**Kick-off: six-axis arc welding robot arm with its own wire feeder**

A firm that rents welding cells to fabrication shops needs a new arm. Its units move every few weeks, are set up by strangers and get knocked by clamps and forklifts. We plan 1500 a year.

What it must do:
- Reach 1437 mm from the swivel axis to the wrist's bend axis.
- Carry 6 kg, torch included, centred on the tool axis up to 95 mm past the flange.
- Turn at 225°/s at swivel, shoulder and elbow, 425°/s at roll and bend, and 629°/s at the final twist.
- Swivel ±150°, roll ±170° and twist ±360°. Now and then the forearm must swing over backward to a part behind the arm.
- Repeat within ±0.1 mm at the wire.
- Weld with 350 A at 80% duty on 1.2 mm wire, fed at up to 20 m/min.
- Weigh no more than 200 kg with feeder and torch, for the customer's small cranes.

What it must fit:
- Pedestals with four M16 bolts on a 340 mm square, and two 10 mm pins 230 mm apart on the line of the front bolts.
- The existing cabinet: three-phase 200 V, round plugs to MIL-DTL-5015 in shells 36 and 28, a 50–70 welding plug and an 8 × 5 mm gas hose.

Hard use:
- Spatter, grinding dust and damp halls. Nothing may snag on fixtures.
- If the torch hits a clamp, the arm must stop without a bent wrist.
- Every axis must hold with power off and must not overrun its range, to ISO 10218-1.
- Torch, torch cable and feed rolls must be changed on site with hand tools.

We machine, cut gears, work sheet metal, weld, paint and assemble in house. Regular suppliers cover iron and light-metal castings, forgings, extrusions, plastics, heat treatment, plating, drives, electronics and cable sets.

## Design

## What the load asks of each joint

The worst poses have the upper arm held out level. I estimate 21 kg for the upper arm, 26 for the elbow, 14 for the forearm, 3 for the wrist and 5 for the feeder.

- Shoulder (J2): 9.81 × (6 × 1.475 + 3 × 1.3 + 14 × 0.95 + 26 × 0.65 + 21 × 0.25 + 5 × 0.4) = 490 N m with the forearm level too. Tipped down until its offset adds to the lever, it takes about 530.
- Elbow (J3): the same masses give 12.6 kg m forward and about 9.5 upward, so 9.81 × √(12.6² + 9.5²) = 155 N m, or some 160 with the wrist turned level.
- Bend (J5): 6 × 9.81 × (0.140 + 0.095) = 13.8 N m, plus about 2.1 for the wrist itself.
- Roll (J4): the same 16 N m with the wrist bent square, plus about 14 × 9.81 × 0.04 = 5.5 for the forearm's own weight off the axis.

## Where the arm stands and where the cable runs

| Choice | Taken | Alternative, and why it loses |
|---|---|---|
| Upper arm | One beam beside the elbow | A fork round the elbow blocks the forearm's way over backward |
| Torch cable | Through the bores of J4 and J6 | Over the forearm it stands out as a loop, and ±360° of twist winds it round the wrist |
| Wrist motors | In the forearm's root, with belts | A 134 mm long motor at the wrist sticks out beside a nose 95 across, and loads J5 |
| Shoulder | A 1600 W motor alone | A balance spring adds a moving part, and 730 N m already covers 530 |

The links are 160 mm out and 600 up, then 220 of elbow offset and 640 of forearm: 160 + 600 + √(640² + 220²) = 1437. The side arm pays with twist: about 54 kg hang up to 157 mm beside it, or at most 83 N m.

## Six drives

| Axis | Reduction | Needs, N m | Rated / peak, N m | Motor at full speed |
|---|---|---|---|---|
| J1, 750 W | 104/28 × 32.54 = 121 | acceleration only | 230 / 690 | 4530 rpm |
| J2, 1600 W | 120 | 530 | 730 / 1900 | 4500 rpm, 5000 allowed |
| J3, 750 W | 121 | 160 | 230 / 610 | 4540 rpm |
| J4, 400 W | 54/32 × 50 = 84 | 22 | 30 / 90 | 5980 rpm, 6500 allowed |
| J5, 100 W | 42/30 × 50 = 70 | 15.9 | 16 / 34 | 4960 rpm |
| J6, 100 W | 5 × 2.5 × 4 = 50 | 3.5 with 6 kg 60 off axis | 8 / 15 | 5240 rpm |

J1 to J3 use cycloidal reducers and J4 and J5 strain wave units. All have their main bearings built in, so the castings need pilots and bolt rings, not bearing seats. Except at J4, short peaks exceed the nominal ratings (J2: 1900 against 784 N m), so the suppliers' acceleration limits must cover them.

J6's drive crosses J5 on a shaft through that reducer's bore. A bend of 4° therefore turns the tool by 1°, which the controller takes out. With J5 also at full speed, J6's motor can need 6130 rpm; if it isn't allowed that, J6 has to slow down then.

Each motor has a brake. J2's holds 13 × 120 = 1560 N m, J3's 3.8 × 121 = 460, J4's 1.6 × 84 = 134, J5's 0.38 × 70 = 27 and J6's 1.9 × 10 = 19, all above the needs.

## A wrist with a hole through it

The torch cable, about 22 mm across, shares J4's 41 mm tube with the wrist motors' bundle of about 15. It bows out beside the forearm to leave slack for J5, then enters J6's 40 mm bore. A bought torch mount has a rotary coupling for current, gas and signal, so J6 never twists the cable. Its carrier tilts 5° in a collision and opens the stop contact.

The tool shaft runs in two 60 × 78 × 10 bearings, preloaded by spacers 0.03 mm unequal in length. A peeled shim sets the bevel mesh.

## Feeding wire at welding voltage

Two driven rolls grip the wire 19.7 mm from their axes. At 200 rpm they feed 2π × 0.0197 × 200 = 24.8 m/min, and the motor's 4 N m gives about 200 N of push. The housing is live. Acetal pads, a laminate disc, a laminate drive gear and shoulder washers part it from bracket, motor and valve.

## Hard stops

J1 has a 20 mm pin in a urethane sleeve. J2 and J3 have dowelled blocks with urethane pads. At J1 the peak is 690 / 0.138 = 5.0 kN, which bends the pin at 5000 × 38.5 / 789 = 244 MPa. J2's block meets 1900 / 0.122 = 15.6 kN, J3's 610 / 0.09 = 6.8. Whether their screws hold, and the pin in a runaway of 520 J, has to be worked out.

## Pieces, materials, processes

| Pieces | Material | Process, and what it asks |
|---|---|---|
| Base, turret | Grey iron | Sand cast: weight low down; draft, and 3 mm stock on machined faces |
| Upper arm, elbow, forearm, wrist, duct, connector box | A356 | Sand cast with cores, since most of their rooms can't be drawn from a die; openings carry the cores |
| Belt cover, cable cover, elbow cap | ABS V0 | Moulded; all shapes draw one way, so plain two-plate tools do |
| Gear cover, wrist plate, torch plate and holder, feeder housing | 6061-T6 | Milled from plate or bar; bearing seats cut in one holding |
| J4 gears, feed rolls | 16MnCr5 | Turned, case hardened, bores or registers ground; gears hobbed |
| J1 and wrist gears | 42CrMo4 | Hobbed after heat treatment, so no quench warps them; matched in pairs |
| Cable and roll tubes, spacers | C45 | Turned and ground |
| Plates, clamps, brackets | S235, S355 | Laser cut, some bent |
| Torch neck, nozzle; feeder outlet, centre guide, guide tubes | Copper; brass | Bent or turned; centre guide sawn |

Motors, reducers, bevel pair, belts, bearings, seals, torch mount, valve and sockets are bought.

## Cables and gas

The harness rises through a 53 mm tube in J1, loops past the shoulder in a closed sleeve, runs under the arm's cover and enters the elbow through a duct. The 70 mm² welding cable comes up the same tube, then runs outside, tied to the clamps: 313 A r.m.s. / 70 = 4.5 A/mm². The torch cable's 60 mm² carry 5.2. The welding cable stays in the open there, as does the torch cable beside the forearm. A 580 mm free length, looped behind J4 and led through it, takes up the roll.

## Building it, and changing parts on site

Base, turret and J1 go together first, then arm, elbow, forearm and wrist, each closed by a bolt ring. The feeder is built on the bench. The harness follows, soldered to its sockets while the connector plate is off, and the torch comes last. A gauge pin fixes a known angle of J1 to J3, and a blade in notches the zero of J4 to J6, J5 before J6.

The torch cable has a plug pin at each end, held by one M8 set screw. At the torch end this screw lies inside the wrist, so the torch mount has to be drawn out first. The feed rolls come off over their axles after three M3 screws.

## Check against the brief

| Target | Verdict |
|---|---|
| 1500 a year | The processes suit it; machine and assembly hours for 30 arms a week have to be worked out |
| Reach 1437 mm | Met, 1437 |
| 6 kg at 95 mm | To be tested: J5 needs 15.9 of 16 N m, and the wrist's 2.1 in it is a guess. That must first be worked out from the model; above 16, J5 needs a larger drive |
| Speeds | To be tested: J2's and J4's motors may run that fast, but under full load J2 to J5 then exceed their rated power, which only short moves allow (J2: 530 × 3.93 = 2.1 kW; J3: 160 × 3.93 = 629 W, or 786 W at 80% efficiency; J4: 22 × 7.42 = 163 W, plus 1.3 N m × 371 rad/s = 482 W of reducer drag; J5: 15.9 × 7.42 = 118 W). The others must be confirmed for 4530 to 5240 rpm, and J6's for 6130 |
| Swivel, roll, twist | Met in travel: ±170°, ±190°, ±400°; cable life near the ends to be tested |
| Over backward | Met in travel (J3 to 180°); not met by the welding cable, which bends too tightly there; cable life to be tested |
| ±0.1 mm | To be tested |
| 200 kg | Met as drawn, 177 kg estimated; the guards, feeder cover, bumper and lifting points still to come may add 23 at most |
| 350 A at 80%, 1.2 mm wire | Cables sized for it; heating to be tested with the guards and the feeder's cover on |
| 20 m/min | Met, 24.8 |
| Pedestal, cabinet | Pedestal met: 18 mm holes on 340 mm, 10 mm ones 230 apart. Plugs and hose met; the customer must confirm that the cabinet's drives and pin layout suit these motors |
| Spatter, dust, damp | Shaft seals, sealed plugs on motors in the open and on the gas valve, where damp would creep into a plain one, V0 covers; to be tested |
| No snagging | Not met: the welding cable from the swivel to the feeder, the sleeve's loops at shoulder and elbow, and the torch cable's bow beside the forearm stay outside. All of these need smooth guards, with openings for air, since the welding and torch cables must cool; their room in every pose has to be worked out |
| Torch collision | Sensor trips within 5°, or 27 mm at the wire. Not met at full speed, where J1 crosses that in under 4 ms with arm and torch stretched out: the mount needs more travel or a breakaway. Up to what speed the arm stops in time is to be worked out and tested |
| Holding, overrun, ISO 10218-1 | Holding met by a brake on every axis. Overrun limited on J1 to J3 by hard stops, to be tested in a runaway; not met on J4 to J6, which have none, so only the controller limits them; they need safety-rated position limits that cut the drives, and whether the existing cabinet can take these has to be worked out. Conformity to be assessed |
| Changes on site | Met for torch, torch cable and rolls |
| Moves, knocks | Not met: the sockets stand 22 mm out of the rear plate and need a bumper. The one lifting thread, an M10 in the elbow's side, is pulled across; lifting points for the full 200 kg are to be designed |

Weak spots of the arm as drawn:

- **Play.** The wrist gears give (0.02/30/4 + 0.02/36) × 119 = 0.09 mm at the wire. With 0.16 mm of backlash, J1's first gear pair would give 0.16/78/32.54 × 1437 = 0.09 mm at the wrist at full reach, and more at the wire. Together they could use up the repeatability. J1's gears are therefore matched in pairs too, to 0.04 mm, which leaves 0.02 mm at the wrist. They are hobbed after heat treatment like the wrist's: the motor's peak of 7.2 N m puts some 390 MPa on flanks that bear 650. The reducer's play of 0.14 mm in its pilot can change the backlash by 0.07 × 2 × tan 20° = 0.05 mm, so each turret's pinion is picked by the backlash measured once the reducer is bolted in. J4's gears still have 0.16 mm, or 0.16/40.5/50 × 500 = 0.04 mm at the wire with the wrist bent square; they need matching as well.
- **Cables in end poses.** With the forearm over backward, the welding cable bends to an estimated 27 mm radius at its stay, where 67, five times its thickness, is usual. Near the ends of J1 and J4 other cables are also tight. These poses are rare; cable life in them is to be tested. The welding cable needs a longer loop or another place for its stay, so that it keeps 67 mm; its course has to be worked out.
- **Live feeder.** Only paint covers the housing, so people must keep off it while it welds. A hinged insulating cover must enclose it, rolls and inlet included; its room among the cables has to be worked out. The model below still lacks this cover and the other changes asked for here, and it can't be released before they are all in.

design.py (build123d, millimetres) builds the pieces and their assembly, and ends with product, the parts list, where each made piece names the folder of its shop programs. Its other words: bodies: what moves as one, the first standing still; joins: how the copies of a body hold; joints: a tree, each at 0 in the pose drawn; stops: copies that meet at the end of a range; couples: gears, screws, belts and cables; springs: their two ends; order: each copy with the way it comes from, and how far; show: about six seconds of the product at work; stands: false if it is held, hung or bolted down; mounted: what a wall, door or bench holds; yearly: how many are made in a year; spec: the ratings, loads, sizes and flows of such a product; drives: what moves each axis; tools: tool points with their payload; harnesses: wires and cables with their ends, holds and runs, cut to length. Part 1 of 5:

FILE: design.py
"""Six-axis arc welding arm, 6 kg, 1437 mm reach, with its wire feeder and through-arm torch."""

import functools
import math
from collections import namedtuple

from build123d import *


# ---------------------------------------------------------------- axes
J2_OUT, J2_HIGH = 160, 450
UPPER_ARM = 600
J4_OFFSET, FOREARM = 220, 640
FLANGE = 140
LEAN, RAISE, DROOP = 32, 19, 57  # upper arm back from upright, forearm above level, flange below level
RANGES = {"J1": (-170, 170), "J2": (-90, 155), "J3": (-85, 180), "J4": (-190, 190), "J5": (-130, 110), "J6": (-400, 400)}
POSE = {"J1": 0, "J2": -LEAN, "J3": RAISE - LEAN, "J4": 0, "J5": -RAISE - DROOP, "J6": 0}

# ---------------------------------------------------------------- shop practice
STOCK, DRAFT, LEAD_IN = 3, 1.5, 0.5
SLIP = 0.04  # off a shaft's diameter
MILLED_PLAY, BEARING_GRIP = 0.1, 0.01  # on a milled bore round a bought spigot; on a bearing's seat
DOWEL_TIGHT, DOWEL_SLIP = 3.97, 4.03  # reamers for a pin of 4
DRILL_POINT = 140
BACKLASH, J1_BACKLASH, WRIST_BACKLASH = 0.08, 0.02, 0.01  # off a tooth; matched in pairs, J1's gears have 0.04 a mesh: 0.02 at the wrist; and the wrist's 0.02: 0.09 at the wire tip
PITCH = {3: 0.5, 4: 0.7, 5: 0.8, 6: 1, 8: 1.25, 10: 1.5, 12: 1.75, 16: 1, 18: 1}  # ISO coarse; M16 and M18 are fine
CLEAR = {3: 3.4, 4: 4.5, 5: 5.5, 6: 6.6, 8: 9, 10: 11, 12: 13}
CAP_HEAD = {3: (5.5, 2.5), 4: (7, 3), 5: (8.5, 4), 6: (10, 5), 8: (13, 6), 10: (16, 8), 12: (18, 10)}  # ISO 4762: head, key
BUTTON_HEAD = {3: (5.7, 2), 4: (7.6, 2.5), 5: (9.5, 3), 8: (14, 5)}  # ISO 7380: head, key
NUT = {5: (8, 4.7), 6: (10, 5.2)}  # ISO 4032: flats, high
KEY_PROUD, KEY_PLAY = {3: 1.2, 5: 2, 6: 2.5}, 0.3  # DIN 6885: how far a key stands out of its shaft
GREASE_PLUG, GREASE_WAY = (10, 1, 8), 8  # DIN 906 M10 x 1: thread, pitch, long
ORIGIN_PIN, ORIGIN_BLADE = 8, 2  # gauges: the pin zeroes J1 and J2, and sets J3 at 90; the blade zeroes J4 to J6 by their notches

# A rim is an outline drawn anticlockwise round circles (u, v, radius); a negative radius is a hollow corner.
# A turned piece is its outside and its bore, each a row of (diameter, z).

# ---------------------------------------------------------------- bought drives
Servo = namedtuple("Servo", "square flange body encoder encoder_d pilot circle screw shaft reach key")
SERVO_1600 = Servo(130, 12, 104, 38, 84, 110, 145, 8, 22, 55, 6)
SERVO_750 = Servo(80, 8, 96, 30, 60, 70, 90, 5, 19, 35, 6)
SERVO_400 = Servo(60, 7, 88, 24, 50, 50, 70, 4, 14, 30, 5)
SERVO_100 = Servo(40, 5, 74, 22, 38, 30, 46, 4, 8, 25, 3)
SERVO_GEARED = Servo(40, 5, 112, 22, 38, 30, 46, 4, 8, 30, 3)
SERVO_PILOT = 2.5
Reducer = namedtuple("Reducer", "flange thick circle screws screw body back front output face out_circle out_screws out_screw bore")
J1_REDUCER = Reducer(222, 22, 204, 8, 10, 182, 20, 41, 150, 48, 118, 9, 10, 63)
J2_REDUCER = Reducer(222, 15, 204, 16, 8, 188, 14, 25, 160, 31, 136, 12, 10, 36)
J3_REDUCER = Reducer(145, 15, 133, 12, 6, 120, 20, 32, 100, 38, 72, 6, 10, 31)
J4_REDUCER = Reducer(175, 14, 158, 12, 6, 140, 40, 25, 118, 30, 88, 12, 6, 56)
J5_REDUCER = Reducer(84, 7, 74, 12, 3, 64, 28.5, 17, 54, 20, 40, 12, 3, 25)
REDUCER_HOLES = {3: 3.6, 6: 7, 8: 9, 10: 11}
J1_UNIT, J2_RATIO, J3_RATIO, WAVE_RATIO = 32.54, 120, 121, 50
J1_INPUT, J4_INPUT, J5_INPUT = (84, 73, 5), (64, 55, 4), (32, 25.5, 3)  # end, bolt circle, thread
MODULE = 1.5
J1_TEETH, J4_TEETH, WRIST_TEETH, FEED_TEETH = (28, 104), (32, 54), 40, 34
BEVEL_TEETH, BEVEL_MODULE, BEVEL_FACE = (18, 72), 1, 8
J5_PULLEYS, J6_PULLEYS, BELT_PITCH, BELT_WIDE = (30, 42), (24, 60), 3, 9  # HTD 3M
J5_BELT, J6_BELT = 849, 969
J1_SEAL, J2_SEAL, J3_SEAL, TUBE_SEAL = (60, 80, 8), (35, 52, 7), (30, 47, 7), (45, 55, 5)
BEARING_6800, BEARING_6000, BEARING_688, BEARING_6812, BEARING_6200 = (10, 19, 5), (10, 26, 8), (8, 16, 5), (60, 78, 10), (10, 30, 9)

# ---------------------------------------------------------------- base
FOOT, FOOT_THICK, ANCHORS, ANCHOR_HOLE = 400, 22, 340, 18
BASE_HIGH, BASE_WALL, BASE_REAR = 185, 11, -197
BASE_RIM = [(0, 0, 174), (-177, 106, 25), (-177, -106, 25)]
BASE_ROOM = [(0, 0, 163), (-164, 104, 18), (-164, -104, 18)]
DECK_UNDER, DECK, WELL = 122, 140, 238
BOX_LONG, BOX_WIDE, BOX_HIGH, BOX_MID, BOX_WALL, BOX_FLANGE = 200, 250, 140, 102, 7, 10
BOX_THROAT, BOX_MOUTH, BOX_LID_AT = (170, 96), (220, 114), (-98, 0)
BOX_SCREWS, PANEL_SCREWS = (196, 60), (234, 96)
PANEL_THICK = 3
LID, LID_WINDOW, LID_SCREWS, LID_THICK = (96, 130), (70, 100), (82, 114), 2
BOARD, BOARD_SCREWS, BOARD_AT, BOARD_THICK, STANDOFF = (140, 52), (132, 44), (-32, 28), 1.6, 8
Socket = namedtuple("Socket", "y z tail barrel flange screws screw")
PANEL_SOCKETS = {"Power": Socket(30, -28, 52, 57.2, 63.5, 49.2, 4), "Signal": Socket(-31, -30, 41, 44.5, 50.8, 39.7, 3),  # MIL-DTL-5015, shells 36 and 28
                 "Welding": Socket(-80, -38, 24, 24, 32, 24, 3)}
BATTERY_AT, EARTH_AT, GAS_AT = (74, 28), (92, -12), (82, -36)
BOX_CLIP_SCREWS, CLIP_BORES, CLIP_WALL, CLIP_TAB = [(-72, 42), (-72, -36)], (33, 13, 15), 2, 1.6
BOX_EARTH_AT, BASE_EARTH_AT = (-120, 0), (-125, 180)
CABLE_TUBE = ([(60.08, 0), (60.08, 15), (74, 15), (74, 17.9), (60, 17.9), (60, 130), (56, 136)], [(57, 0), (53, 4), (53, 133), (54.6, 136)])  # lead-in for the seal: ISO 6194
# The J1 stop is a tough pin in a urethane sleeve. It stays straight under three times the drive's peak, and takes up the 520 J of a runaway by bending in its pocket.
STOP_PIN, STOP_SLEEVE = ([(20.03, 0), (20.03, 80)], []), (19.5, 28, 45)
STOP_POCKET_D, STOP_POCKET_FLOOR, STOP_PIN_HOLE, STOP_PIN_SEAT = 56, 156, 20, 35
STOP_BOSS_UNDER = STOP_POCKET_FLOOR - STOP_PIN_SEAT - 10

# ---------------------------------------------------------------- turret
TURRET_UNDER, TURRET_D, TURRET_EDGE, TURRET_CROWN, TURRET_PAD = 188, 332, 246, 257, 246
TURRET_GROOVE = (120, 156, 235)  # radii and ceiling
J1_LUG_WAIST, PINION_CASE_UNDER = 14, 203
GEAR_ROOM_D, GEAR_ROOM_EDGE, GEAR_ROOM_TOP = 166, 231, 235
J1_MOTOR_ANGLE, J1_GEAR_AT = 135, 211
SHOULDER_D, SHOULDER_BOSS, SHOULDER_FACE, J2_MOTOR_FACE, J2_SEAT = 232, 180, -60, -32, -88
SHOULDER_ROWS = [(238, 44, 139, -57, 66, 22), (265, 47, 177, -57, 48, 22), (300, 50, 214, -57, 24, 20), (350, 54, 243, -57, -4, 16), (400, 56, 260, -56, -24, 12), (440, 60, 264, -55, -31, 10)]  # z, x0, x1, y0, y1, corner
SHOULDER_POCKET = [(80, 282, 12), (160, 282, 12), (196, 328, 12), (84, 328, 12)]
STAND_AT, STAND_TURN, STAND_HIGH, STAND_WIDE, STAND_FOOT, STAND_THICK, STAND_SCREWS = (15, -116), 15, 36, 100, 22, 3, 134
TURRET_TIE_SEAT, TURRET_TIE_OUT = 250, 5
J1_STOP_R, J1_ORIGIN_ANGLE = 138, 205
StopBlock = namedtuple("StopBlock", "wide long screw apart row under")  # screws: size, spacing, distance from the pads' end, metal under the heads
J2_BLOCK, J3_BLOCK = StopBlock(60, 62, 12, 34, 46, 12), StopBlock(48, 58, 10, 27, 40, 14)
STOP_HIGH, STOP_PAD, STOP_DOWEL = 20, 4, (8, 20)
J2_STOP_AT, J3_STOP_AT = (0, -86, 112), (19, -98, -80)
DOG_AT, DOG_REACH, J3_OVERRUN = -56.25, 55, 2  # the pads are met square, just past each end of the range
DOG_THICK, DOG_WIDE, DOG_RADII, DOG_ORIGIN = 8, 21, (94.6, 111.5, 136), (124, -28)
J3_LUG_FACE, J3_ORIGIN = -89.5, (92, 150)
CENTRE_GEAR = ([(159, 0), (159, 15)], [(84, 0), (84, 3), (63, 3), (63, 15)])
J1_PINION = ([(45, 0), (45, 16), (34, 16), (34, 29)], [(19, 0), (19, 29)])  # quenched and tempered: 7.2 N m at the motor's peak put 390 MPa on flanks that bear 650

# ---------------------------------------------------------------- upper arm
ARM_PARTING, ARM_SIDE, ARM_INNER, ARM_WALL = -110, -205, -100, 8
ARM_ROWS = [(-25, -64, 66, -125, 10, 10), (50, -92, 78, -158, 16, 20), (105, -96, 52, -194, 17, 24), (150, -98, 34, -208, 16, 22), (200, -104, 20, -208, 14, 20), (280, -112, 9, -208, 11, 20),
            (370, -118, 2, -208, 10, 20), (450, -116, 3, -208, 10, 20), (525, -111, 12, -208, 10, 20), (565, -100, 30, -186, 9, 22), (610, -70, 50, -142, 8, 14)]  # z, rear, front, outer face, inner and outer corner
HUB_SECTION = [(0, -85, 0), (0, -140, 0), (56, -128, 12), (92, -125, -9), (107, -110, 6), (112, -85, 0)]  # radius, y
HUB_ROOM = [(0, -80, 0), (0, -130, 0), (50, -122, 8), (70, -99, 0), (89, -99, 0), (90, -80, 0)]
HUB_SCOOP = [(0, -139, 0), (0, -220, 0), (114, -220, 0), (80, -153, 14)]
HEAD_SECTION = [(0, -97, 0), (0, -148, 0), (70, -138, 10), (76, -110, 6), (81, -97, 0)]
HEAD_SCOOP = [(0, -147, 0), (0, -220, 0), (78, -220, 0), (67, -152, 5)]
HEAD_FACE, HEAD_RECESS, HEAD_FLOOR = -145, 150, -123
ARM_WINDOWS = [[(-47, 235, 18), (-55, 300, 18)], [(-60, 385, 18), (-58, 450, 18)]]
ARM_BOSSES = [(27, 150, 13), (-4, 462, 13)]
HUB_PLUGS = [(0, 31), (0, -31)]
CABLE_COVER_RIM = [(-20, 212, 22), (585, 390, -600), (-35, 476, 22), (-75, 476, 22), (497, 385, 600), (-65, 204, 22)]
CABLE_COVER_ENDS = [(-41, 192), (-55, 492)]
CABLE_COVER_HIGH, COVER_WALL, COVER_FOOT, COVER_HOLE = 35, 3, 4, 5
CABLE_COVER_SCREWS = [(-5, 228), (-20, 425), (-97, 425), (-84, 222)]
CLAMP_WIDE, CLAMP_THICK, CLAMP_GAP, CLAMP_FOOT, CLAMP_SCREWS, STRAP_HOLE = 26, 2, 28, 23, 65, 6
LOW_CLAMP, TOP_CLAMP = (-33, 160, 14), (-53, 518, -13)  # x, z, turn
CAP_D, CAP_FLANGE, CAP_HIGH, CAP_SCREWS = 102, 130, 44, 117

# ---------------------------------------------------------------- elbow
CHEEK_RIM = [(0, 0, 82), (30, -63, 20), (123, 40, 20), (123, 200, 20), (70, 186, 20)]
CHEEK_FACE, CHEEK_BACK, CHEEK_WIDEST, J3_MOTOR_FACE = -88, -20, -32, -51
NECK_RIM = [(61, 54, 14), (129, 54, 14), (129, 170, 14), (61, 170, 14)]
NECK_SIDE = 34
NECK_ROOM = [(121, 58, 10), (121, 114, 10), (86, 116, 10), (66, 104, 8), (66, 56, 8)]
CHEEK_ROOM = [(90, 22, 10), (119, 50, 10), (95, 80, 10), (70, 58, 8)]
BARREL_D, BARREL_REAR, BARREL_FRONT, J4_SEAT = 190, 50, 140, 115
LIFTING_EYE, J4_FILLER, J4_VENT = (92, 34), (69, 172), (71, 324)
BRACKET_PAD, BRACKET_FACE = [(-63, 38, 8), (-16, 38, 8), (-16, 99, 8), (-63, 99, 8)], -68
DUCT_AT, DUCT, DUCT_BORE, DUCT_SCREWS = (-81, 90), (108, 80, 50), 27.5, [(-76, 58), (-36, 58), (-76, 122), (-36, 122)]
DUCT_WINDOW, GROMMET_AT, GROMMET_HOLE, GROMMET_BORE = (-55, 90, 46, 44), (4, 86), 40, 27
DUCT_MOUTH, DUCT_JAW, DUCT_JAW_SCREWS = 38, (68, 46, 8), (50, 26)  # the plugs pass the mouth; two jaws then close round the sleeve
GEAR_COVER_THICK, GEAR_POCKET, PINION_POCKET = 10, 88, 57
GEAR_COVER_SCREWS = [(0, 52), (50, 13), (-50, 13), (36, -78), (-36, -78)]
J4_GEAR_AT = 59
J4_GEAR = ([(84, 0), (84, 11)], [(47, 0), (47, 8), (64, 8), (64, 11)])
J4_PINION = ([(51, 0), (51, 10), (28, 10), (28, 20)], [(14, 0), (14, 20)])
ROLL_TUBE = ([(42.5, 0), (45, 5), (45, 108), (66.09, 108), (66.09, 122)], [(41.5, 0), (41, 2), (41, 114), (50, 122)])

# ---------------------------------------------------------------- forearm
ROOT_REAR, ROOT_FLOOR, ROOT_BORE, CUP_D = 142, 160, 66, 104
ROOT_SECTION = [(0, 139, 0), (85, 139, 0), (75, 192, 10), (86, 222, -14), (62, 256, 6), (0, 262, 0)]  # radius, x
ROOT_ROOM = [(0, 163, 0), (60, 173, 10), (52, 300, 0), (52, 560, 0), (0, 560, 0)]
MOTOR_BOX_RIM = [(211, -4, 16), (268, -4, 16), (298, 50, 16), (298, 118, 16), (211, 118, 16)]
MOTOR_ROOM_RIM = [(211, 36, 6), (290, 36, 6), (298, 51, 6), (298, 116, 6), (211, 116, 6)]
FORE_SIDE, FORE_INNER, FORE_BACK, FORE_TOP, J5_SEAT = -98, -67, 62, 130, -74
BEAM_RIM = [(640, 0, 48), (300, 70, 60), (217, 112, 18), (217, 52, 18), (262, -66, -100)]
BEAM_POCKETS = [[(338, 44, 10), (440, 22, 10), (446, 70, 10), (338, 98, 10)], [(474, 14, 10), (578, -9, 10), (586, 36, 10), (480, 62, 10)]]
GUSSET_ROWS = [(235, -80, -20, -52, 60, 26), (290, -88, -20, -66, 100, 26), (350, -88, -36, -62, 104, 22), (420, -87, -52, -46, 88, 15), (480, -86, -63, -29, 70, 10), (530, -86, -69, -20, 55, 7)]  # x, y0, y1, z0, z1, corner
BELT_SLOPE, J5_BELT_Y, J6_BELT_Y = 12.5, -109.5, -122.5
BELT_COVER_HIGH = 37
BELT_COVER_CREASE = [(224, 68, 5), (330, 50, -12), (612, 15, 3), (612, 30, 3), (305, 106, 5), (224, 107, 5)]
BELT_COVER_SCREWS = [(214, 42), (332, 26), (336, 117), (520, -14), (526, 69), (680, -11)]
MOTOR_PLATE, MOTOR_PLATE_SCREWS, MOTOR_WINDOW = (44, 64, 4), (28, 53), (45, 43)
FORE_LID_AT = (255, -19)
TIE_BRACKET, TIE_BRACKET_TURN = (25, 49, 34), 15  # radii from and to, wide
ROOT_TIE_AT, TURRET_TIE_AT, ABOVE_TIE = 26, 56, 10

# ---------------------------------------------------------------- wrist
WRIST_R, WRIST_OUTER, WRIST_SPLIT, WRIST_INNER = 43, -56, -46, -28
WRIST_BOSS_D, WRIST_BOSS_TOP, WRIST_PLUG = 38, -65, (12, 1.5)
WRIST_POCKET_D, WRIST_POCKET_FLOOR = 66, -37.5
NOSE_D, NOSE_REAR, NOSE_FRONT = 95, 42, 124
NOSE_RIB, NOSE_RIB_TOP, NOSE_SCREW_AT, NOSE_PORTS = (66, 34), 61, (110, 53), 84  # from and wide
RETAINER_NIP, MESH_SHIM = 0.3, (74.5, 77.9, 0.5)  # the retainer lands on the outer rings, and the shim behind them sets the bevel mesh
PEG_AT, PEG_SEAT = 34, 33  # the peg that keeps the torch swivel from turning
CROWN_ROOM, CROWN_FLOOR, BEARING_FLOOR = 74.5, 49, 94
WRIST_SCREW_R, OUTER_SCREW_ANGLES, INNER_SCREW_ANGLES = 38, (-105, -80, -55, 55, 80, 105), (85, 145, -145, -85)
WRIST_DOWELS = [(28, 34), (32, -34)]
RETAINER_SCREWS, TOOL_CIRCLE = 86.5, 57
WRIST_GEAR = ([(63, 0), (63, 6), (12.5, 6), (12.5, 7)], [(9.98, 0), (9.98, 7)])  # quenched and tempered: 4 N m at the peak, 420 rpm, put 400 MPa on flanks that bear 650
CROSS_SHAFT = ([(10.01, 0), (10.01, 12.5), (9.5, 12.5), (9.5, 71.5), (8, 71.5), (8, 90.5)], [])
PULLEY_KEY, PULLEY_KEY_AT, KEY_GRIP = (3, 10), 83.5, 0.02  # the same key as on the motors' shafts of 8, tight in a P9 seat
TOOL_SHAFT = ([(41.5, 0), (45, 4), (45, 28), (50.05, 28), (50.05, 52.5), (60.02, 52.5), (60.02, 82), (65, 82), (65, 88), (72, 88), (72, 98), (44 - SLIP, 98), (44 - SLIP, 101)], [(40, 0), (40, 101)])
BEARING_SPACER = ([(77.9, 0), (77.9, 10)], [(73, 0), (73, 10)])
INNER_SPACER = ([(65, 0), (65, 9.97)], [(60.2, 0), (60.2, 9.97)])  # ground shorter than the outer one, which preloads the pair
RETAINER = ([(94, 0), (94, 5)], [(73, 0), (73, 1.5), (65.6, 1.5), (65.6, 5)])

# ---------------------------------------------------------------- torch
TORCH_PLATE_RIM = [(0, 0, 36), (-9, -54, 9), (9, -54, 9)]
TORCH_PLATE_THICK, TORCH_PLATE_BORE = 10, 44
HOLDER_FOOT = 30
HOLDER_RIM = [(10, -61, 0), (HOLDER_FOOT, -61, 0), (HOLDER_FOOT + 5.5, -51.5, -5.5), (135, -39, 6), (139, -33, 2), (10, -31, 0)]
HOLDER_WIDE, HOLDER_SCREWS, SENSOR_SCREWS = 30, [(-8, -55.5), (8, -55.5)], (80, 115)
HOLDER_DOWELS, SENSOR_DOWELS = [(-10, -39), (10, -39)], (68, 98)
SENSOR_FROM, SENSOR_TO, SENSOR_D, SENSOR_SEAT = 59, 129, 68, -31
TILT_AT, TILT, CLAMP_FROM, CLAMP_TO, TORCH_CLAMP_D = 80, 5, 131, 141, 46  # the sensor's sprung carrier and its slit clamp
SWIVEL_D, SWIVEL_BORE, SWIVEL_FLOOR = 38, 34, -62
TORCH_COLLAR = ([(44.05, 3.5), (44.05, 10), (47, 10), (47, 18), (54, 28), (54, 58.8)], [(39, 3.5), (39, 58.8)])
TORCH_SHANK, TORCH_KEY_AT, TORCH_KEY_FOOT = 40, 136, 6.4  # one ceramic pin clocks neck, body and carrier
TORCH_BODY = ([(25.97, 0), (25.97, TORCH_SHANK), (36, TORCH_SHANK), (33, 97)], [(16.25, 0), (16.25, 97)])
NECK_D, NECK_WALL, NECK_FROM, NECK_STRAIGHT, NECK_BEND, NECK_R, NECK_END = 16, 3.5, 84, 134, 45, 60, 62
NECK_SLEEVE_D, NECK_RING, NECK_RING_AT = 19, (15.5, 1.5), 97.5
TIP_THREAD = (10, 1, 10)  # thread, pitch, long
TIP_HOLDER = ([(10, 0), (10, 10), (13, 10), (13, 26), (11, 26), (11, 46)], [(5, 0), (5, 46)])
INSULATOR = ([(21, 0), (21, 20), (18, 20), (18, 36)], [(16, 0), (16, 16), (13.1, 16), (13.1, 32), (11.4, 32), (11.4, 36)])
NECK_THREAD, NOZZLE_THREAD, WIRE_TIP = 18, 14, 82
LINER_D, LINER_BORE, LINER_NIPPLE = 3.8, 1.5, 4.9
LINER_RING, LINER_RING_AT, LINER_SET = (3, 1.25), 53.5, 49
PIN_BODY = 14.97  # wider than the nose, whose ring so passes the set screw's hole untouched
POWER_PIN = ([(13.97, -19.5), (13.97, -16.4), (12, -16.4), (12, -14.6), (13.97, -14.6), (13.97, -11), (PIN_BODY, -11), (PIN_BODY, 0), (20, 0), (20, 16)], [(5, -19.5), (5, 16)])  # one on each end of the torch cable
PIN_RING, PIN_RING_AT, PIN_SET = (12, 1.25), -15.5, -7
NOZZLE = ([(21, 0), (21, 46), (17, 66)], [(18.4, 0), (18.4, 2.5), (17, 3.2), (17, 44), (14, 44.6), (14, 66)])

# ---------------------------------------------------------------- wire feeder, from the J4 axis
SHELF_TOP, SHELF_FROM, SHELF_TO, SHELF_EDGE, BRACKET_THICK, BRACKET_BEND, WEB_INNER = -87, -310, -76, 74, 8, 15, -79
BRACKET_WEB = [(SHELF_TO, -110), (SHELF_FROM, -110), (-300, -124), (SHELF_TO, -156)]
BRACKET_FOOT, BRACKET_SCREWS = (65, 77), [(-64, -150), (-36, -150), (-64, -125), (-36, -125)]
PAD_THICK, SHELF_CLIP_SCREW = 5, (-86, 42)
FEEDER_RIM = [(-299, -76, 6), (-108, -76, 6), (-88, -52, -14), (-62, -22, 16), (-58, 48, 12), (-150, 68, 12), (-240, 68, 12), (-295, 48, 10)]
FEEDER_POCKET = [(-270, -51, 11), (-120, -51, 11), (-120, 50, 11), (-270, 50, 11)]
FEEDER_BACK, FEEDER_FLOOR, FEEDER_FRONT = 30, 18, -12
FEEDER_FEET = [(-280, 9), (-130, 9)]
FEED_MID, FEED_SPAN, FEED_Z, WIRE_Y, WIRE_Z, LEDGE = -195, 86, 4, 0, 24, 36
ROLL_GEAR = ([(54, 0), (54, 9), (19.98, 9), (19.98, 22.8)], [(12, 0), (12, 22.8)])
ROLL_BUSH = (10, 12, 9, 18, 1)  # bore, outside, long, flange, wall
FEED_ROLL, FEED_ROLL_SCREWS = ([(40, 0), (40, 14)], [(20.02, 0), (20.02, 14)]), 30
FEED_GEAR = ([(54, 0), (54, 9), (22, 9), (22, 17)], [(10, 0), (10, 17)])
LEVER_PIVOT, LEVER_ROLL, LEVER_TAIL, LEVER_THICK = (13, 62), (30, -18), 85, 12
LEVER_RIM = [(0, 0, 11), (30, -18, 11), (62, -22, -18), (91, -1, 3), (91, 5, 3), (66, 18, -10), (40, 1, 11)]
TAIL_TOP, EYE_Z, EYE_BOLT = 70, 45, (6, 14, 9, 65)  # DIN 444: thread, eye, wide, long
ARM_OPENS, BOLT_SWINGS, CUP_LIFTS = 25.5, 81.3, 4  # each until it meets its stop
SPRING_CUP = ([(16, 0), (16, 16)], [(6.4, 0), (6.4, 2), (12.5, 2), (12.5, 16)])
PRESSURE_ROLL = ([(40, 0), (40, 9)], [(29.98, 0), (29.98, 9)])
KNOB = ([(16, 0), (16, 6), (26, 12), (26, 34), (20, 40)], [])
SPRING = (12, 1.6, 18, 24)  # outside, wire, fitted, free
INLET_GUIDE = ([(11.97, 0), (11.97, 38), (22, 38), (22, 85), (40, 92), (40, 140), (26, 146), (26, 172)], [(9, 0), (9, 42), (6.5, 42.45), (6.5, 44.6), (14, 46), (14, 172)])
INLET_GROOVES = [(z, 5, 2.5) for z in (104, 116, 128)]  # z, wide, deep
OUTLET = ([(11.97, 12), (11.97, 44), (40, 44), (40, 82)], [(9, 12), (9, 44), (5, 44.7), (5, 56.2), (6, 56.4), (6, 60.5), (14, 62), (14, 69), (15, 70.5), (15, 82)])
LUG_AT, LUG_FLAT, LUG_THICK, GAS_PORT_AT, OUTLET_SET, OUTLET_FLAT, INLET_SET = 54, 17, 4, 58.5, 22, 5.5, 26
LUG_WASHER = (8.4, 18, 2)  # DIN 6796
CENTRE_GUIDE, GUIDE_SCREWS = (25, 25, 25), 17.5
GUIDE_TUBE = ([(9.04, 0), (9.04, 56)], [(7, 0), (4, 2.6), (4, 37), (2, 37.6), (2, 56)])  # before, between and after the rolls, 15 from each nip
FEED_MOTOR_D, FEED_MOTOR_SCREWS = 96, 76
# The housing is at welding voltage. A laminate disc, a laminate drive gear, a pad and shoulder washers part motor and valve from it.
MOTOR_INSULATOR = ([(88, 0), (88, 3), (29.9, 3), (29.9, 8)], [(24.05, 0), (24.05, 8)])
SHOULDER_WASHER = ([(7, -4), (7, 0), (11, 0), (11, 1.5)], [(5.1, -4), (5.1, 1.5)])
FEEDER_TOP, STAY_THICK, STAY_TIE, STAY_SLANT = 80, 3, (48, -34), 38
STAY_RIM = [(*STAY_TIE, 13), (32, -2, -8), (21, 27, 3), (-21, 27, 3), (-21, 3, 3)]  # it holds the welding cable, and stops the open arms
GUARD_RIM, GUARD_FOOT, GUARD_HIGH, GUARD_WALL = [(-100, -24, 6), (-42, -18, 12), (-42, 40, 12), (-74, 40, 12), (-100, 2, 6)], (-95, -11), 26, 4

# ================================================================ frames and sketches
PX, NX, PY, NY, PZ, NZ = (1, 0, 0), (-1, 0, 0), (0, 1, 0), (0, -1, 0), (0, 0, 1), (0, 0, -1)
FLOOR = Location()
BOX = Pos(BASE_REAR, 0, BOX_MID)
ARM = Pos(J2_OUT, 0, J2_HIGH) * Rot(0, -LEAN, 0)
ELBOW = ARM * Pos(0, 0, UPPER_ARM) * Rot(0, LEAN - RAISE, 0)
FORE = ELBOW * Pos(0, 0, J4_OFFSET)
WRIST = FORE * Pos(FOREARM, 0, 0) * Rot(0, RAISE + DROOP, 0)
TOOL = WRIST * Pos(FLANGE, 0, 0)
NECK = TOOL * Pos(NECK_FROM, 0, 0)
NECK_TIP = Pos(NECK_STRAIGHT, 0, -NECK_R) * Rot(0, NECK_BEND, 0) * Pos(NECK_END, 0, NECK_R)
TIP = NECK * NECK_TIP


def spot(way, level, u=0, v=0):
    """The point (u, v) of the plane square to way: (y, z), (x, z) or (x, y)."""
    return (level, u, v) if way[0] else (u, level, v) if way[1] else (u, v, level)


def polar(radius, angle, centre=(0, 0)):
    return centre[0] + radius * math.cos(math.radians(angle)), centre[1] + radius * math.sin(math.radians(angle))


def swung(u, v, angle, centre=(0, 0)):
    """The point (u, v) of a frame that is turned about centre."""
    return polar(v, angle + 90, polar(u, angle, centre))


def ring(circle, count, start=0, centre=(0, 0)):
    return [polar(circle / 2, start + 360 * k / count, centre) for k in range(count)]


def four(wide, high, centre=(0, 0)):
    return [(centre[0] + a * wide / 2, centre[1] + b * high / 2) for a, b in ((-1, -1), (1, -1), (1, 1), (-1, 1))]


def oblong(wide, high, corner, centre=(0, 0)):
    return [(u, v, corner) for u, v in four(wide - 2 * corner, high - 2 * corner, centre)]


def grown(rim, by):
    return [(u, v, r + by) for u, v, r in rim]


def facing(way, level, u=0, v=0, turn=0):
    """The place of a piece whose z points along way."""
    return Plane(spot(way, level, u, v), x_dir=PY if way[0] else PX, z_dir=way).location * Rot(0, 0, turn)


def tangents(rim):
    """For each circle of a rim: where the outline meets it, its middle on it, and where it leaves."""
    normals = []
    for (u, v, r), (p, q, s) in zip(rim, rim[1:] + rim[:1]):
        normals.append(math.degrees(math.atan2(q - v, p - u) - math.acos((r - s) / math.hypot(p - u, q - v))))
    out = []
    for (u, v, r), a, b in zip(rim, normals[-1:] + normals, normals):
        sweep = (b - a) % 360 if r > 0 else -((a - b) % 360)
        out.append([polar(r, angle, (u, v)) for angle in (a, a + sweep / 2, b)])
    return out


def outline(rim, way=PZ, level=0):
    """The face inside a rim, looking along way."""
    if len(rim) == 1:
        return Face(Wire.make_circle(rim[0][2], Plane(facing(way, level, *rim[0][:2]))))
    marks = [[spot(way, level, *p) for p in three] for three in tangents(rim)]
    edges = []
    for circle, here, there in zip(rim, marks, marks[1:] + marks[:1]):
        if circle[2]:
            edges.append(Edge.make_three_point_arc(*here))
        edges.append(Edge.make_line(here[2], there[0]))
    face = Face(Wire(edges))
    return face if face.normal_at().dot(Vector(way)) > 0 else -face


def prism(rim, way, start, end):
    return Solid.extrude(outline(rim, way, start), Vector(spot(way, end - start)))


def rod(d, way, start, end, centre=(0, 0)):
    return prism([(*centre, d / 2)], way, start, end)


def drafted(rim, way, start, end, edge=0, draft=DRAFT):
    """A rim drawn from start to end with draft, its far edge rounded."""
    inset = abs(end - start) * math.tan(math.radians(draft))
    solid = Solid.make_loft([outline(rim, way, start).outer_wire(), outline(grown(rim, -inset), way, end).outer_wire()], True)
    far = solid.faces().sort_by(Axis((0, 0, 0), spot(way, end - start)))[-1]
    return solid.fillet(edge, far.edges()) if edge else solid


def cushion(rim, way, low, parting, high, edges=(0, 0)):
    """A rim drawn both ways from its parting."""
    return drafted(rim, way, parting, low, edges[0]).fuse(drafted(rim, way, parting, high, edges[1]))


def spun(section, way, centre=(0, 0)):
    """A rim of (radius, level) turned about an axis along way."""
    along = tuple(abs(k) for k in way)
    return Solid.revolve(outline(section, NY), 360, Axis.Z).moved(facing(along, 0, *centre, turn=90 if way[0] else 0))


def eased(rows, count):
    """Rows at even steps, on curves through the given ones that never overshoot."""
    rates = [[(q - p) / (b[0] - a[0]) for p, q in zip(a, b)] for a, b in zip(rows, rows[1:])]
    slopes = [rates[0], *([2 * p * q / (p + q) if p * q > 0 else 0 for p, q in zip(a, b)] for a, b in zip(rates, rates[1:])), rates[-1]]
    out = []
    for i in range(count):
        s = rows[0][0] + (rows[-1][0] - rows[0][0]) * i / (count - 1)
        k = max(j for j in range(len(rows) - 1) if rows[j][0] <= s)
        h = rows[k + 1][0] - rows[k][0]
        t = (s - rows[k][0]) / h
        out.append([(1 + 2 * t) * (1 - t) ** 2 * a + t * (1 - t) ** 2 * h * p + t * t * (3 - 2 * t) * b + t * t * (t - 1) * h * q for a, b, p, q in zip(rows[k], rows[k + 1], slopes[k], slopes[k + 1])])
    return out


def lofted(rows, way, count=10):
    """A smooth body through rounded oblongs (level, u0, u1, v0, v1, corner)."""
    return Solid.make_loft([outline(oblong(u1 - u0, v1 - v0, r, ((u0 + u1) / 2, (v0 + v1) / 2)), way, level).outer_wire() for level, u0, u1, v0, v1, r in eased(rows, count)])


def blended(first, second, radius):
    """Two bodies as one, with a fillet where they meet."""
    whole = first.fuse(second)
    return whole.fillet(radius, new_edges(first, second, combined=whole))


def chamfered(turned):
    """Outside and bore of a turned piece as (radius, z), with a lead-in on each square edge that stands out."""
    outside, bore = ([(d / 2, z) for d, z in row] for row in turned)
    loop = outside + (bore[::-1] or [(0, outside[-1][1]), (0, outside[0][1])])
    rows = [], []
    for k, (a, b, c) in enumerate(zip(loop[-1:] + loop, loop, loop[1:] + loop[:1])):
        ab, bc = math.dist(a, b), math.dist(b, c)
        turn = ((b[0] - a[0]) * (c[1] - b[1]) - (b[1] - a[1]) * (c[0] - b[0])) / ab / bc
        size = LEAD_IN if min(ab, bc) > 1.9 else 0.3 if min(ab, bc) > 0.95 else 0
        cut = [tuple(p + (q - p) * size / far for p, q in zip(b, end)) for end, far in ((a, ab), (c, bc))]
        rows[k >= len(outside)].extend(cut if turn > 0.99 and b[0] and size else [b])
    return rows[0], rows[1][::-1]


def half_section(turned):
    outside, bore = chamfered(turned)
    return Face(Wire.make_polygon([(r, 0, z) for r, z in outside + bore[::-1]]))


def tooth_angle(radius, teeth, module, backlash):
    """Half the angle that an involute tooth of 20 degrees takes up at a radius."""
    pitch = module * teeth / 2
    pressure = math.acos(min(1, pitch * math.cos(math.radians(20)) / radius))
    return math.degrees((math.pi * module / 2 - backlash) / (2 * pitch) + math.tan(math.radians(20)) - math.radians(20) - math.tan(pressure) + pressure)


def tooth_gaps(teeth, backlash):
    """What the hob takes from a blank; a tooth stands on +x."""
    pitch = MODULE * teeth / 2
    root, tip = pitch - 1.25 * MODULE, pitch + 1.05 * MODULE
    foot = max(root, pitch * math.cos(math.radians(20)))
    edges = []
    for k in range(teeth):
        rising, falling, following = ([polar(r, 360 * n / teeth + side * tooth_angle(r, teeth, MODULE, backlash)) for r in (root, foot, pitch, tip)] for n, side in ((k, -1), (k, 1), (k + 1, -1)))
        edges += [Edge.make_three_point_arc(*rising[1:]), Edge.make_line(rising[3], falling[3]), Edge.make_three_point_arc(*falling[1:]), Edge.make_line(falling[0], following[0])]
        if foot > root:
            edges += [Edge.make_line(*rising[:2]), Edge.make_line(*falling[:2])]
    return Face(Wire.make_circle(tip + 2), [Wire(edges)])


def hat_section(gap, high, foot, thick):
    """A strap bent to a hat, with an inside radius of one thickness."""
    a, t = gap / 2, thick
    right = [(a - t, high - t, -t), (a + 2 * t, 2 * t, 2 * t), (a + t + foot, 0, 0), (a + t + foot, t, 0), (a + 2 * t, 2 * t, -t), (a - t, high - t, 2 * t)]
    return right + [(-u, v, r) for u, v, r in right[::-1]]


# ================================================================ machined features
# Each is cut from the side that way points to; level is the mouth of a hole or bore, and the floor of a flat or pocket.
Flat = namedtuple("Flat", "name way level rim high")
Pocket = namedtuple("Pocket", "name way level rim high island", defaults=[None])
Bore = namedtuple("Bore", "name way level centre d depth cored fit", defaults=[0, False])
BackFace = namedtuple("BackFace", "name way level centre d depth through")
Holes = namedtuple("Holes", "name way level spots d depth kind pitch turn", defaults=["drill", 0, 0])  # turn: about the piece's z
Notch = namedtuple("Notch", "name way level start end depth wide", defaults=[ORIGIN_BLADE])


def tapped(name, way, level, spots, size, depth):
    return Holes(name, way, level, spots, size, depth, "tap", PITCH[size])


def grease_port(name, way, level, spots, wall, turn=0):
    """The thread for a taper plug, and the way on from it through a thick wall to a gear room."""
    size, pitch, long = GREASE_PLUG
    if wall < 2 * long:
        return [Holes(name, way, level, spots, size, wall + 3 * pitch, "tap", pitch, turn)]
    return [Holes(name, way, level, spots, size, long + 3 * pitch, "tap", pitch, turn), Holes(f"{name} way", way, level, spots, GREASE_WAY, wall, turn=turn)]


def drilled_depth(holes):
    return holes.depth + {"tap": 2 * holes.pitch, "ream": 1.5}.get(holes.kind, 0)


def cutters(feature):
    """The solids that one feature takes away."""
    f, out = feature, sum(feature.way)
    if isinstance(f, (Flat, Pocket)):
        room = prism(f.rim, f.way, f.level, f.level + out * f.high)
        return [room.cut(prism(f.island, f.way, f.level - out, f.level + out * (f.high + 1))) if getattr(f, "island", None) else room]
    if isinstance(f, Notch):
        return [prism([(*f.start, f.wide / 2), (*f.end, f.wide / 2)], f.way, f.level - out * f.depth, f.level + out)]
    r = f.d / 2
    if isinstance(f, Holes):
        core = {"tap": r - f.pitch / 2, "ream": r - 0.1}.get(f.kind, r)
        deep = drilled_depth(f)
        point = 0 if f.kind == "seat" else core / math.tan(math.radians(DRILL_POINT / 2))
        side = [(r, 0), (r, -f.depth), *([(core, -f.depth), (core, -deep)] if core < r else []), (0, -deep - point)]
    else:
        side = [*([(r + LEAD_IN, 0), (r, -LEAD_IN)] if getattr(f, "fit", False) else [(r, 0)]), (r, -f.depth), (0, -f.depth)]
    tool = Solid.revolve(Face(Wire.make_polygon([(0, 0, 0), *((x, 0, z) for x, z in side)])), 360, Axis.Z)
    return [tool.moved(Rot(0, 0, getattr(f, "turn", 0)) * facing(f.way, f.level, *p, turn=7)) for p in (f.spots if isinstance(f, Holes) else [f.centre])]


def machine(features):
    """Cuts the features, one after the other, from the part that is being built."""
    for feature in features:
        add(cutters(feature), mode=Mode.SUBTRACT, clean=False)


# ================================================================ places that follow from the sizes
def case_spots(unit, centre=(0, 0)):
    return ring(unit.circle, unit.screws, 180 / unit.screws, centre)


def output_spots(unit, centre=(0, 0)):
    if unit is J2_REDUCER:  # in threes, between the motor's screws
        return [p for k, p in enumerate(ring(unit.out_circle, 16, 0, centre)) if k % 4 != 2]
    return ring(unit.out_circle, unit.out_screws, 0, centre)


def motor_spots(servo, centre=(0, 0), turn=0):
    return ring(servo.circle, 4, 45 + turn, centre)


def belt_centres(length, pulleys):
    small, large = (n * BELT_PITCH / (2 * math.pi) for n in pulleys)
    free = length - math.pi * (small + large)
    return (free + math.sqrt(free**2 - 8 * (large - small) ** 2)) / 4


J2_AT, J3_AT, J4_AT, J5_AT = (J2_OUT, J2_HIGH), (0, UPPER_ARM), (0, J4_OFFSET), (FOREARM, 0)
J1_MOTOR_AT = polar(MODULE * sum(J1_TEETH) / 2, J1_MOTOR_ANGLE)
J4_CENTRES = MODULE * sum(J4_TEETH) / 2
J5_MOTOR_AT = polar(belt_centres(J5_BELT, J5_PULLEYS), 180 - BELT_SLOPE, J5_AT)
J6_MOTOR_AT = polar(belt_centres(J6_BELT, J6_PULLEYS), 180 - BELT_SLOPE, J5_AT)
PINION_AT = (MODULE * WRIST_TEETH, 0)
J2_CARRIER, J3_OUTPUT = J2_SEAT + J2_REDUCER.face, CHEEK_FACE - J3_REDUCER.face
J4_OUTPUT, J5_OUTPUT = J4_SEAT + J4_REDUCER.face, J5_SEAT + J5_REDUCER.face
J2_HEADS = J2_MOTOR_FACE - 11
STAND_SPOTS = ring(STAND_SCREWS, 2, STAND_TURN, STAND_AT)
TIE_BRACKET_SPOTS = [polar(J4_REDUCER.out_circle / 2, side * 180 / J4_REDUCER.out_screws) for side in (-1, 1)]
TURRET_TIE = facing(PZ, TURRET_TIE_SEAT, 0, TURRET_TIE_OUT, 90)
ARM_CLAMP_SPOTS = [p for x, z, turn in (LOW_CLAMP, TOP_CLAMP) for p in ring(CLAMP_SCREWS, 2, turn, (x, z))]
J1_STOP_AT, J1_ORIGIN_AT = (-J1_STOP_R, 0), polar(J1_STOP_R, J1_ORIGIN_ANGLE)
J2_STOP_DOWEL, J3_STOP_DOWEL = (J2_OUT + J2_STOP_AT[0], J2_STOP_AT[1] + J2_BLOCK.row), (J3_STOP_AT[0], J3_STOP_AT[1] + J3_BLOCK.row)
J2_STOP_SPOTS, J3_STOP_SPOTS = ring(J2_BLOCK.apart, 2, 0, J2_STOP_DOWEL), ring(J3_BLOCK.apart, 2, 0, J3_STOP_DOWEL)
CAP_SPOTS = ring(CAP_SCREWS, 3, 50)
PLATE_SPOTS = [p for at in (J5_MOTOR_AT, J6_MOTOR_AT) for p in four(*MOTOR_PLATE_SCREWS, at)]
WRIST_RIM = [(0, 0, WRIST_R), (*PINION_AT, WRIST_R)]
OUTER_SPOTS = [polar(WRIST_SCREW_R, a, PINION_AT) for a in OUTER_SCREW_ANGLES]
INNER_SPOTS = [polar(WRIST_SCREW_R, a) for a in INNER_SCREW_ANGLES]
GEAR_COVER_RIM = [(0, 0, 59), (-26, -86, 18), (26, -86, 18)]
ROLL_SPOTS = [(FEED_MID + side * FEED_SPAN / 2, FEED_Z) for side in (1, -1)]
PIVOT_SPOTS = [(FEED_MID + side * LEVER_PIVOT[0], LEVER_PIVOT[1]) for side in (1, -1)]
PRESSURE_SPOTS = [(x, LEVER_PIVOT[1] + LEVER_ROLL[1]) for x, _ in ROLL_SPOTS]
STUD_SPOTS = [(FEED_MID + side * (LEVER_PIVOT[0] + LEVER_TAIL), FEEDER_FLOOR - 0.5 - LEVER_THICK / 2) for side in (1, -1)]
FEED_DRIVE_AT = (FEED_MID, FEED_Z - math.sqrt((MODULE * FEED_TEETH) ** 2 - (FEED_SPAN / 2) ** 2))


def lifted(spots, by=J4_OFFSET):
    return [(p[0], p[1] + by, *p[2:]) for p in spots]


# ================================================================ base
BASE_DRAINS = [Holes("drains of the reducer well", PZ, DECK + STOCK, ring(190, 6), 6.6, 25)]
BASE_CUTS = [
    Flat("foot", NZ, 0, oblong(FOOT + 50, FOOT + 10, 5), STOCK),
    Bore("carrier screw face", NZ, DECK_UNDER - STOCK, (0, 0), 142, STOCK, 50),
    Holes("locating holes", NZ, 0, [(ANCHORS / 2, -115), (ANCHORS / 2, 115)], 10, 14, "ream"),
    Bore("carrier pilot", PZ, DECK + STOCK, (0, 0), J1_REDUCER.output, STOCK, 50, True),
    Bore("tube collar recess", PZ, DECK, (0, 0), 75, 3, 50),
    Bore("tube seat", PZ, DECK - 3, (0, 0), 60, 16, 50, True),
    Holes("carrier screws", PZ, DECK, output_spots(J1_REDUCER), CLEAR[10], 19),
    Holes("anchor seats", PZ, FOOT_THICK, four(ANCHORS, ANCHORS), 32, 2, "seat"),
    Holes("anchor holes, M16", NZ, 0, four(ANCHORS, ANCHORS), ANCHOR_HOLE, FOOT_THICK + 1),
    Holes("stop sleeve seat", PZ, STOP_POCKET_FLOOR + STOCK, [J1_STOP_AT], 32, STOCK, "seat"),
    Holes("stop pin", PZ, STOP_POCKET_FLOOR, [J1_STOP_AT], STOP_PIN_HOLE, STOP_PIN_SEAT, "ream"),
    Holes("J1 origin", PZ, BASE_HIGH, [J1_ORIGIN_AT], ORIGIN_PIN, BASE_WALL + 1, "ream"),
    Holes("earth seat", PZ, FOOT_THICK, [BASE_EARTH_AT], 20, 2, "seat"),
    tapped("earth screw", PZ, FOOT_THICK - 2, [BASE_EARTH_AT], 8, 14),
    Flat("box face", NX, BASE_REAR, oblong(FOOT + 10, 200, 5, (0, 92)), 8),
    tapped("box screws", NX, BASE_REAR, four(*BOX_SCREWS, (0, BOX_MID)), 6, 12),
]


@functools.cache
def base_body():
    with BuildPart() as body:
        add(blended(drafted(oblong(FOOT, FOOT, 14), PZ, -STOCK, FOOT_THICK, 3), drafted(BASE_RIM, PZ, -STOCK, BASE_HIGH, 6, 1.2), 6))
        add(drafted([(0, 0, WELL / 2 + 1)], PZ, BASE_HIGH + 1, DECK + STOCK, 5, 2), mode=Mode.SUBTRACT)
        add(drafted([(*J1_STOP_AT, STOP_POCKET_D / 2)], PZ, BASE_HIGH + 1, STOP_POCKET_FLOOR + STOCK, 4, 3), mode=Mode.SUBTRACT)
    return body.part


@functools.cache
def base_room():
    with BuildPart() as room:
        add(drafted(BASE_ROOM, PZ, -STOCK - 1, BASE_HIGH - BASE_WALL, 6, 1.2))
        add(drafted([(0, 0, WELL / 2 + BASE_WALL + 1)], PZ, BASE_HIGH, DECK_UNDER - STOCK, 12, 2), mode=Mode.SUBTRACT)
        add(prism(oblong(*BOX_THROAT, 15, (0, BOX_MID)), NX, -160, BASE_REAR - 12))
        add(drafted([(*J1_STOP_AT, STOP_POCKET_D / 2 + BASE_WALL)], PZ, BASE_HIGH, STOP_BOSS_UNDER, 8, 8), mode=Mode.SUBTRACT)  # boss of the stop pin
        add(rod(52, PZ, 100, DECK + 2 * STOCK))
    return room.part


def make_base():
    with BuildPart() as base:
        add(base_body())
        add(base_room(), mode=Mode.SUBTRACT)
        machine(BASE_DRAINS + BASE_CUTS)
    return base.part


BOX_CUTS = [
    Flat("base face", PX, 0, oblong(BOX_WIDE + 10, BOX_HIGH + 14, 3), STOCK + 3),
    Holes("box screws", PX, 0, four(*BOX_SCREWS), CLEAR[6], BOX_FLANGE + 1),
    Flat("panel face", NX, -BOX_LONG, oblong(BOX_WIDE + 10, BOX_HIGH + 14, 3), STOCK + 3),
    tapped("panel screws", NX, -BOX_LONG, four(*PANEL_SCREWS), 4, 9),
    Flat("lid face", PZ, BOX_HIGH / 2 + 1, oblong(LID[0] + 14, LID[1] + 14, 3, BOX_LID_AT), STOCK),
    tapped("lid screws", PZ, BOX_HIGH / 2 + 1, four(*LID_SCREWS, BOX_LID_AT), 4, 10),
    tapped("clip screws", NZ, -BOX_HIGH / 2, BOX_CLIP_SCREWS, 6, BOX_WALL + 2),
    tapped("earth screw", NZ, -BOX_HIGH / 2, [BOX_EARTH_AT], 5, BOX_WALL + 2),
]


@functools.cache
def box_body():
    with BuildPart() as body:
        add(cushion(oblong(BOX_LONG + 10, BOX_WIDE + 2, 9, (-BOX_LONG / 2, 0)), PZ, -BOX_HIGH / 2, 0, BOX_HIGH / 2, (6, 6)))
        add(drafted(oblong(LID[0] + 4, LID[1] + 4, 9, BOX_LID_AT), PZ, BOX_HIGH / 2 - 1, BOX_HIGH / 2 + 1 + STOCK, 0, 10))
    return body.part

@functools.cache
def box_room():
    with BuildPart() as room:
        add(prism(oblong(BOX_WIDE - 2 * BOX_WALL, BOX_HIGH - 2 * BOX_WALL, 8), PX, -BOX_FLANGE, BOX_FLANGE + 4 - BOX_LONG))
        fillet(room.faces().filter_by(Axis.X).edges(), 3)
        add(prism(oblong(*BOX_THROAT, 15), PX, -20, 8))
        add(prism(oblong(*BOX_MOUTH, 12), PX, 20 - BOX_LONG, -8 - BOX_LONG))
        add(prism(oblong(*LID_WINDOW, 12, BOX_LID_AT), PZ, 0, BOX_HIGH / 2 + 6))
    return room.part


def make_connector_box():
    with BuildPart() as box:
        add(box_body())
        add(box_room(), mode=Mode.SUBTRACT)
        machine(BOX_CUTS)
    return box.part


# ================================================================ turret
TURRET_FIXTURE = [Holes("fixture holes", PZ, TURRET_CROWN, [polar(J1_STOP_R, a) for a in (45, 90, 180, 225, 280)], 6.6, 28)]
J1_INLET = grease_port("J1 grease inlet", PZ, TURRET_TIE_SEAT, [polar(62, J1_ORIGIN_ANGLE)], 22)
J1_OUTLET = grease_port("J1 grease outlet", PX, TURRET_D / 2, [(0, 215)], 45, J1_MOTOR_ANGLE)
TURRET_CUTS = [
    Flat("underside", NZ, TURRET_UNDER, [(0, 0, TURRET_D / 2 + 4)], STOCK),
    Bore("J1 reducer pilot", NZ, TURRET_UNDER, (0, 0), J1_REDUCER.body + MILLED_PLAY, J1_REDUCER.back + 1, GEAR_ROOM_D, True),
    Bore("screw head room", NZ, GEAR_ROOM_EDGE, (0, 0), 85.4, GEAR_ROOM_TOP - GEAR_ROOM_EDGE, 66),
    Bore("J1 seal seat", NZ, GEAR_ROOM_TOP, (0, 0), J1_SEAL[1], J1_SEAL[2] + 1, 66, True),
    tapped("J1 case screws", NZ, TURRET_UNDER, case_spots(J1_REDUCER), 10, 21),
    Bore("J1 motor face", PZ, TURRET_CROWN, J1_MOTOR_AT, 108, TURRET_CROWN - TURRET_PAD),
    Bore("J1 motor pilot", PZ, TURRET_PAD, J1_MOTOR_AT, SERVO_750.pilot, 4, 0, True),
    Bore("pinion room", PZ, TURRET_PAD - 4, J1_MOTOR_AT, 50, 33),
    tapped("J1 motor screws", PZ, TURRET_PAD, motor_spots(SERVO_750, J1_MOTOR_AT, J1_MOTOR_ANGLE), 5, 10),
    Holes("stand seats", PZ, TURRET_CROWN, STAND_SPOTS, 42, TURRET_CROWN - TURRET_PAD, "seat"),
    tapped("stand screws", PZ, TURRET_PAD, STAND_SPOTS, 5, 13),
    Holes("tie bracket seat", PZ, TURRET_CROWN, [(0, TURRET_TIE_OUT + 37)], 44, TURRET_CROWN - TURRET_TIE_SEAT, "seat"),
    tapped("tie bracket screws", PZ, TURRET_TIE_SEAT, [(v, u + TURRET_TIE_OUT) for u, v in TIE_BRACKET_SPOTS], 6, 10),
    Holes("grease inlet seat", PZ, TURRET_CROWN, J1_INLET[0].spots, 20, TURRET_CROWN - TURRET_TIE_SEAT, "seat"),
    *J1_INLET,
    Holes("J1 origin", PZ, TURRET_CROWN, [J1_ORIGIN_AT], ORIGIN_PIN, 24, "ream"),
    Flat("stop seat", PZ, J2_HIGH + J2_STOP_AT[2], oblong(76, 50, 3, (J2_OUT, -43)), 5),
    Holes("stop dowel", PZ, J2_HIGH + J2_STOP_AT[2], [J2_STOP_DOWEL], STOP_DOWEL[0] + 0.03, 11, "ream"),
    tapped("stop screws", PZ, J2_HIGH + J2_STOP_AT[2], J2_STOP_SPOTS, J2_BLOCK.screw, 21),
    Holes("J2 origin", NY, SHOULDER_FACE, [polar(DOG_ORIGIN[0], DOG_AT + DOG_ORIGIN[1], J2_AT)], ORIGIN_PIN, 22, "ream"),
    Bore("J2 carrier boss", NY, SHOULDER_FACE - STOCK, J2_AT, SHOULDER_BOSS + 2, STOCK),
    Bore("J2 carrier pilot", NY, SHOULDER_FACE, J2_AT, J2_REDUCER.output, J2_CARRIER - SHOULDER_FACE, 0, True),
    Bore("J2 seal seat", NY, J2_CARRIER, J2_AT, J2_SEAL[1], J2_SEAL[2] + 1, 0, True),
    Bore("J2 input way", NY, J2_CARRIER + J2_SEAL[2] + 1, J2_AT, 40, 15),
    Pocket("J2 motor face", PY, J2_MOTOR_FACE, oblong(138, 138, 12, J2_AT), 15),
    Bore("J2 motor pilot", PY, J2_MOTOR_FACE, J2_AT, SERVO_1600.pilot, 4, 0, True),
    Holes("J2 carrier screw heads", PY, J2_MOTOR_FACE + 20, output_spots(J2_REDUCER, J2_AT), 17.5, J2_MOTOR_FACE + 20 - J2_HEADS, "seat"),
    Holes("J2 carrier screws", NY, J2_CARRIER, output_spots(J2_REDUCER, J2_AT), CLEAR[10], 15),
    tapped("J2 motor screws", PY, J2_MOTOR_FACE, motor_spots(SERVO_1600, J2_AT), 8, 16),
]


@functools.cache
def turret_body():
    disc = spun([(0, TURRET_UNDER - STOCK, 0), (TURRET_D / 2, TURRET_UNDER - STOCK, 0), (TURRET_D / 2 - 6, TURRET_EDGE - 4, 6), (0, TURRET_CROWN, 0)], PZ)
    with BuildPart() as body:
        add(blended(disc, lofted(SHOULDER_ROWS, PZ), 4))
        add(cushion([(*J2_AT, SHOULDER_D / 2)], NY, -58, -40, -22, (4, 6)))
        add(drafted([(*J2_AT, SHOULDER_BOSS / 2)], NY, -55, SHOULDER_FACE - STOCK, 0, 10))
        add(drafted(grown(SHOULDER_POCKET, 3), NY, 70, -42, 6), mode=Mode.SUBTRACT)
    return body.part


@functools.cache
def turret_room():
    inner, outer, ceiling = TURRET_GROOVE
    low = TURRET_UNDER - STOCK - 1
    with BuildPart() as room:
        add(spun([(inner, low, 0), (outer, low, 0), (outer - 7, ceiling - 6, 6), (inner + 7, ceiling - 6, 6)], PZ))
        add(prism([(*J1_MOTOR_AT, 38), (*polar(outer, J1_MOTOR_ANGLE), 10)], PZ, PINION_CASE_UNDER, TURRET_CROWN), mode=Mode.SUBTRACT)
        cradles = [rod(32, PZ, low - 1, ceiling + 1, (J1_STOP_R - 1.5, side * (16 + J1_LUG_WAIST / 2))) for side in (1, -1)]
        add(prism(oblong(60, 36, 0, (J1_STOP_R, 0)), PZ, low - 1, ceiling + 1).cut(*cradles), mode=Mode.SUBTRACT)  # the lug that meets the J1 stop
        add(drafted([(0, 0, GEAR_ROOM_D / 2 + 2)], PZ, low, GEAR_ROOM_EDGE, 4))
        add(rod(66, PZ, GEAR_ROOM_EDGE - 1, TURRET_CROWN + 3))
    return room.part


def make_turret():
    with BuildPart() as turret:
        add(turret_body())
        add(turret_room(), mode=Mode.SUBTRACT)
        machine(TURRET_FIXTURE + J1_OUTLET + TURRET_CUTS)
    return turret.part


# ================================================================ upper arm
def lug_corner(side, out):
    """A corner of the lug on the arm's head, on the flank that a pad of the elbow's stop block meets."""
    angle = RANGES["J3"][side > 0] + side * J3_OVERRUN
    return *swung(J3_STOP_AT[0] + side * (J3_BLOCK.wide / 2 + STOP_PAD + 4), -out, angle, J3_AT), 4
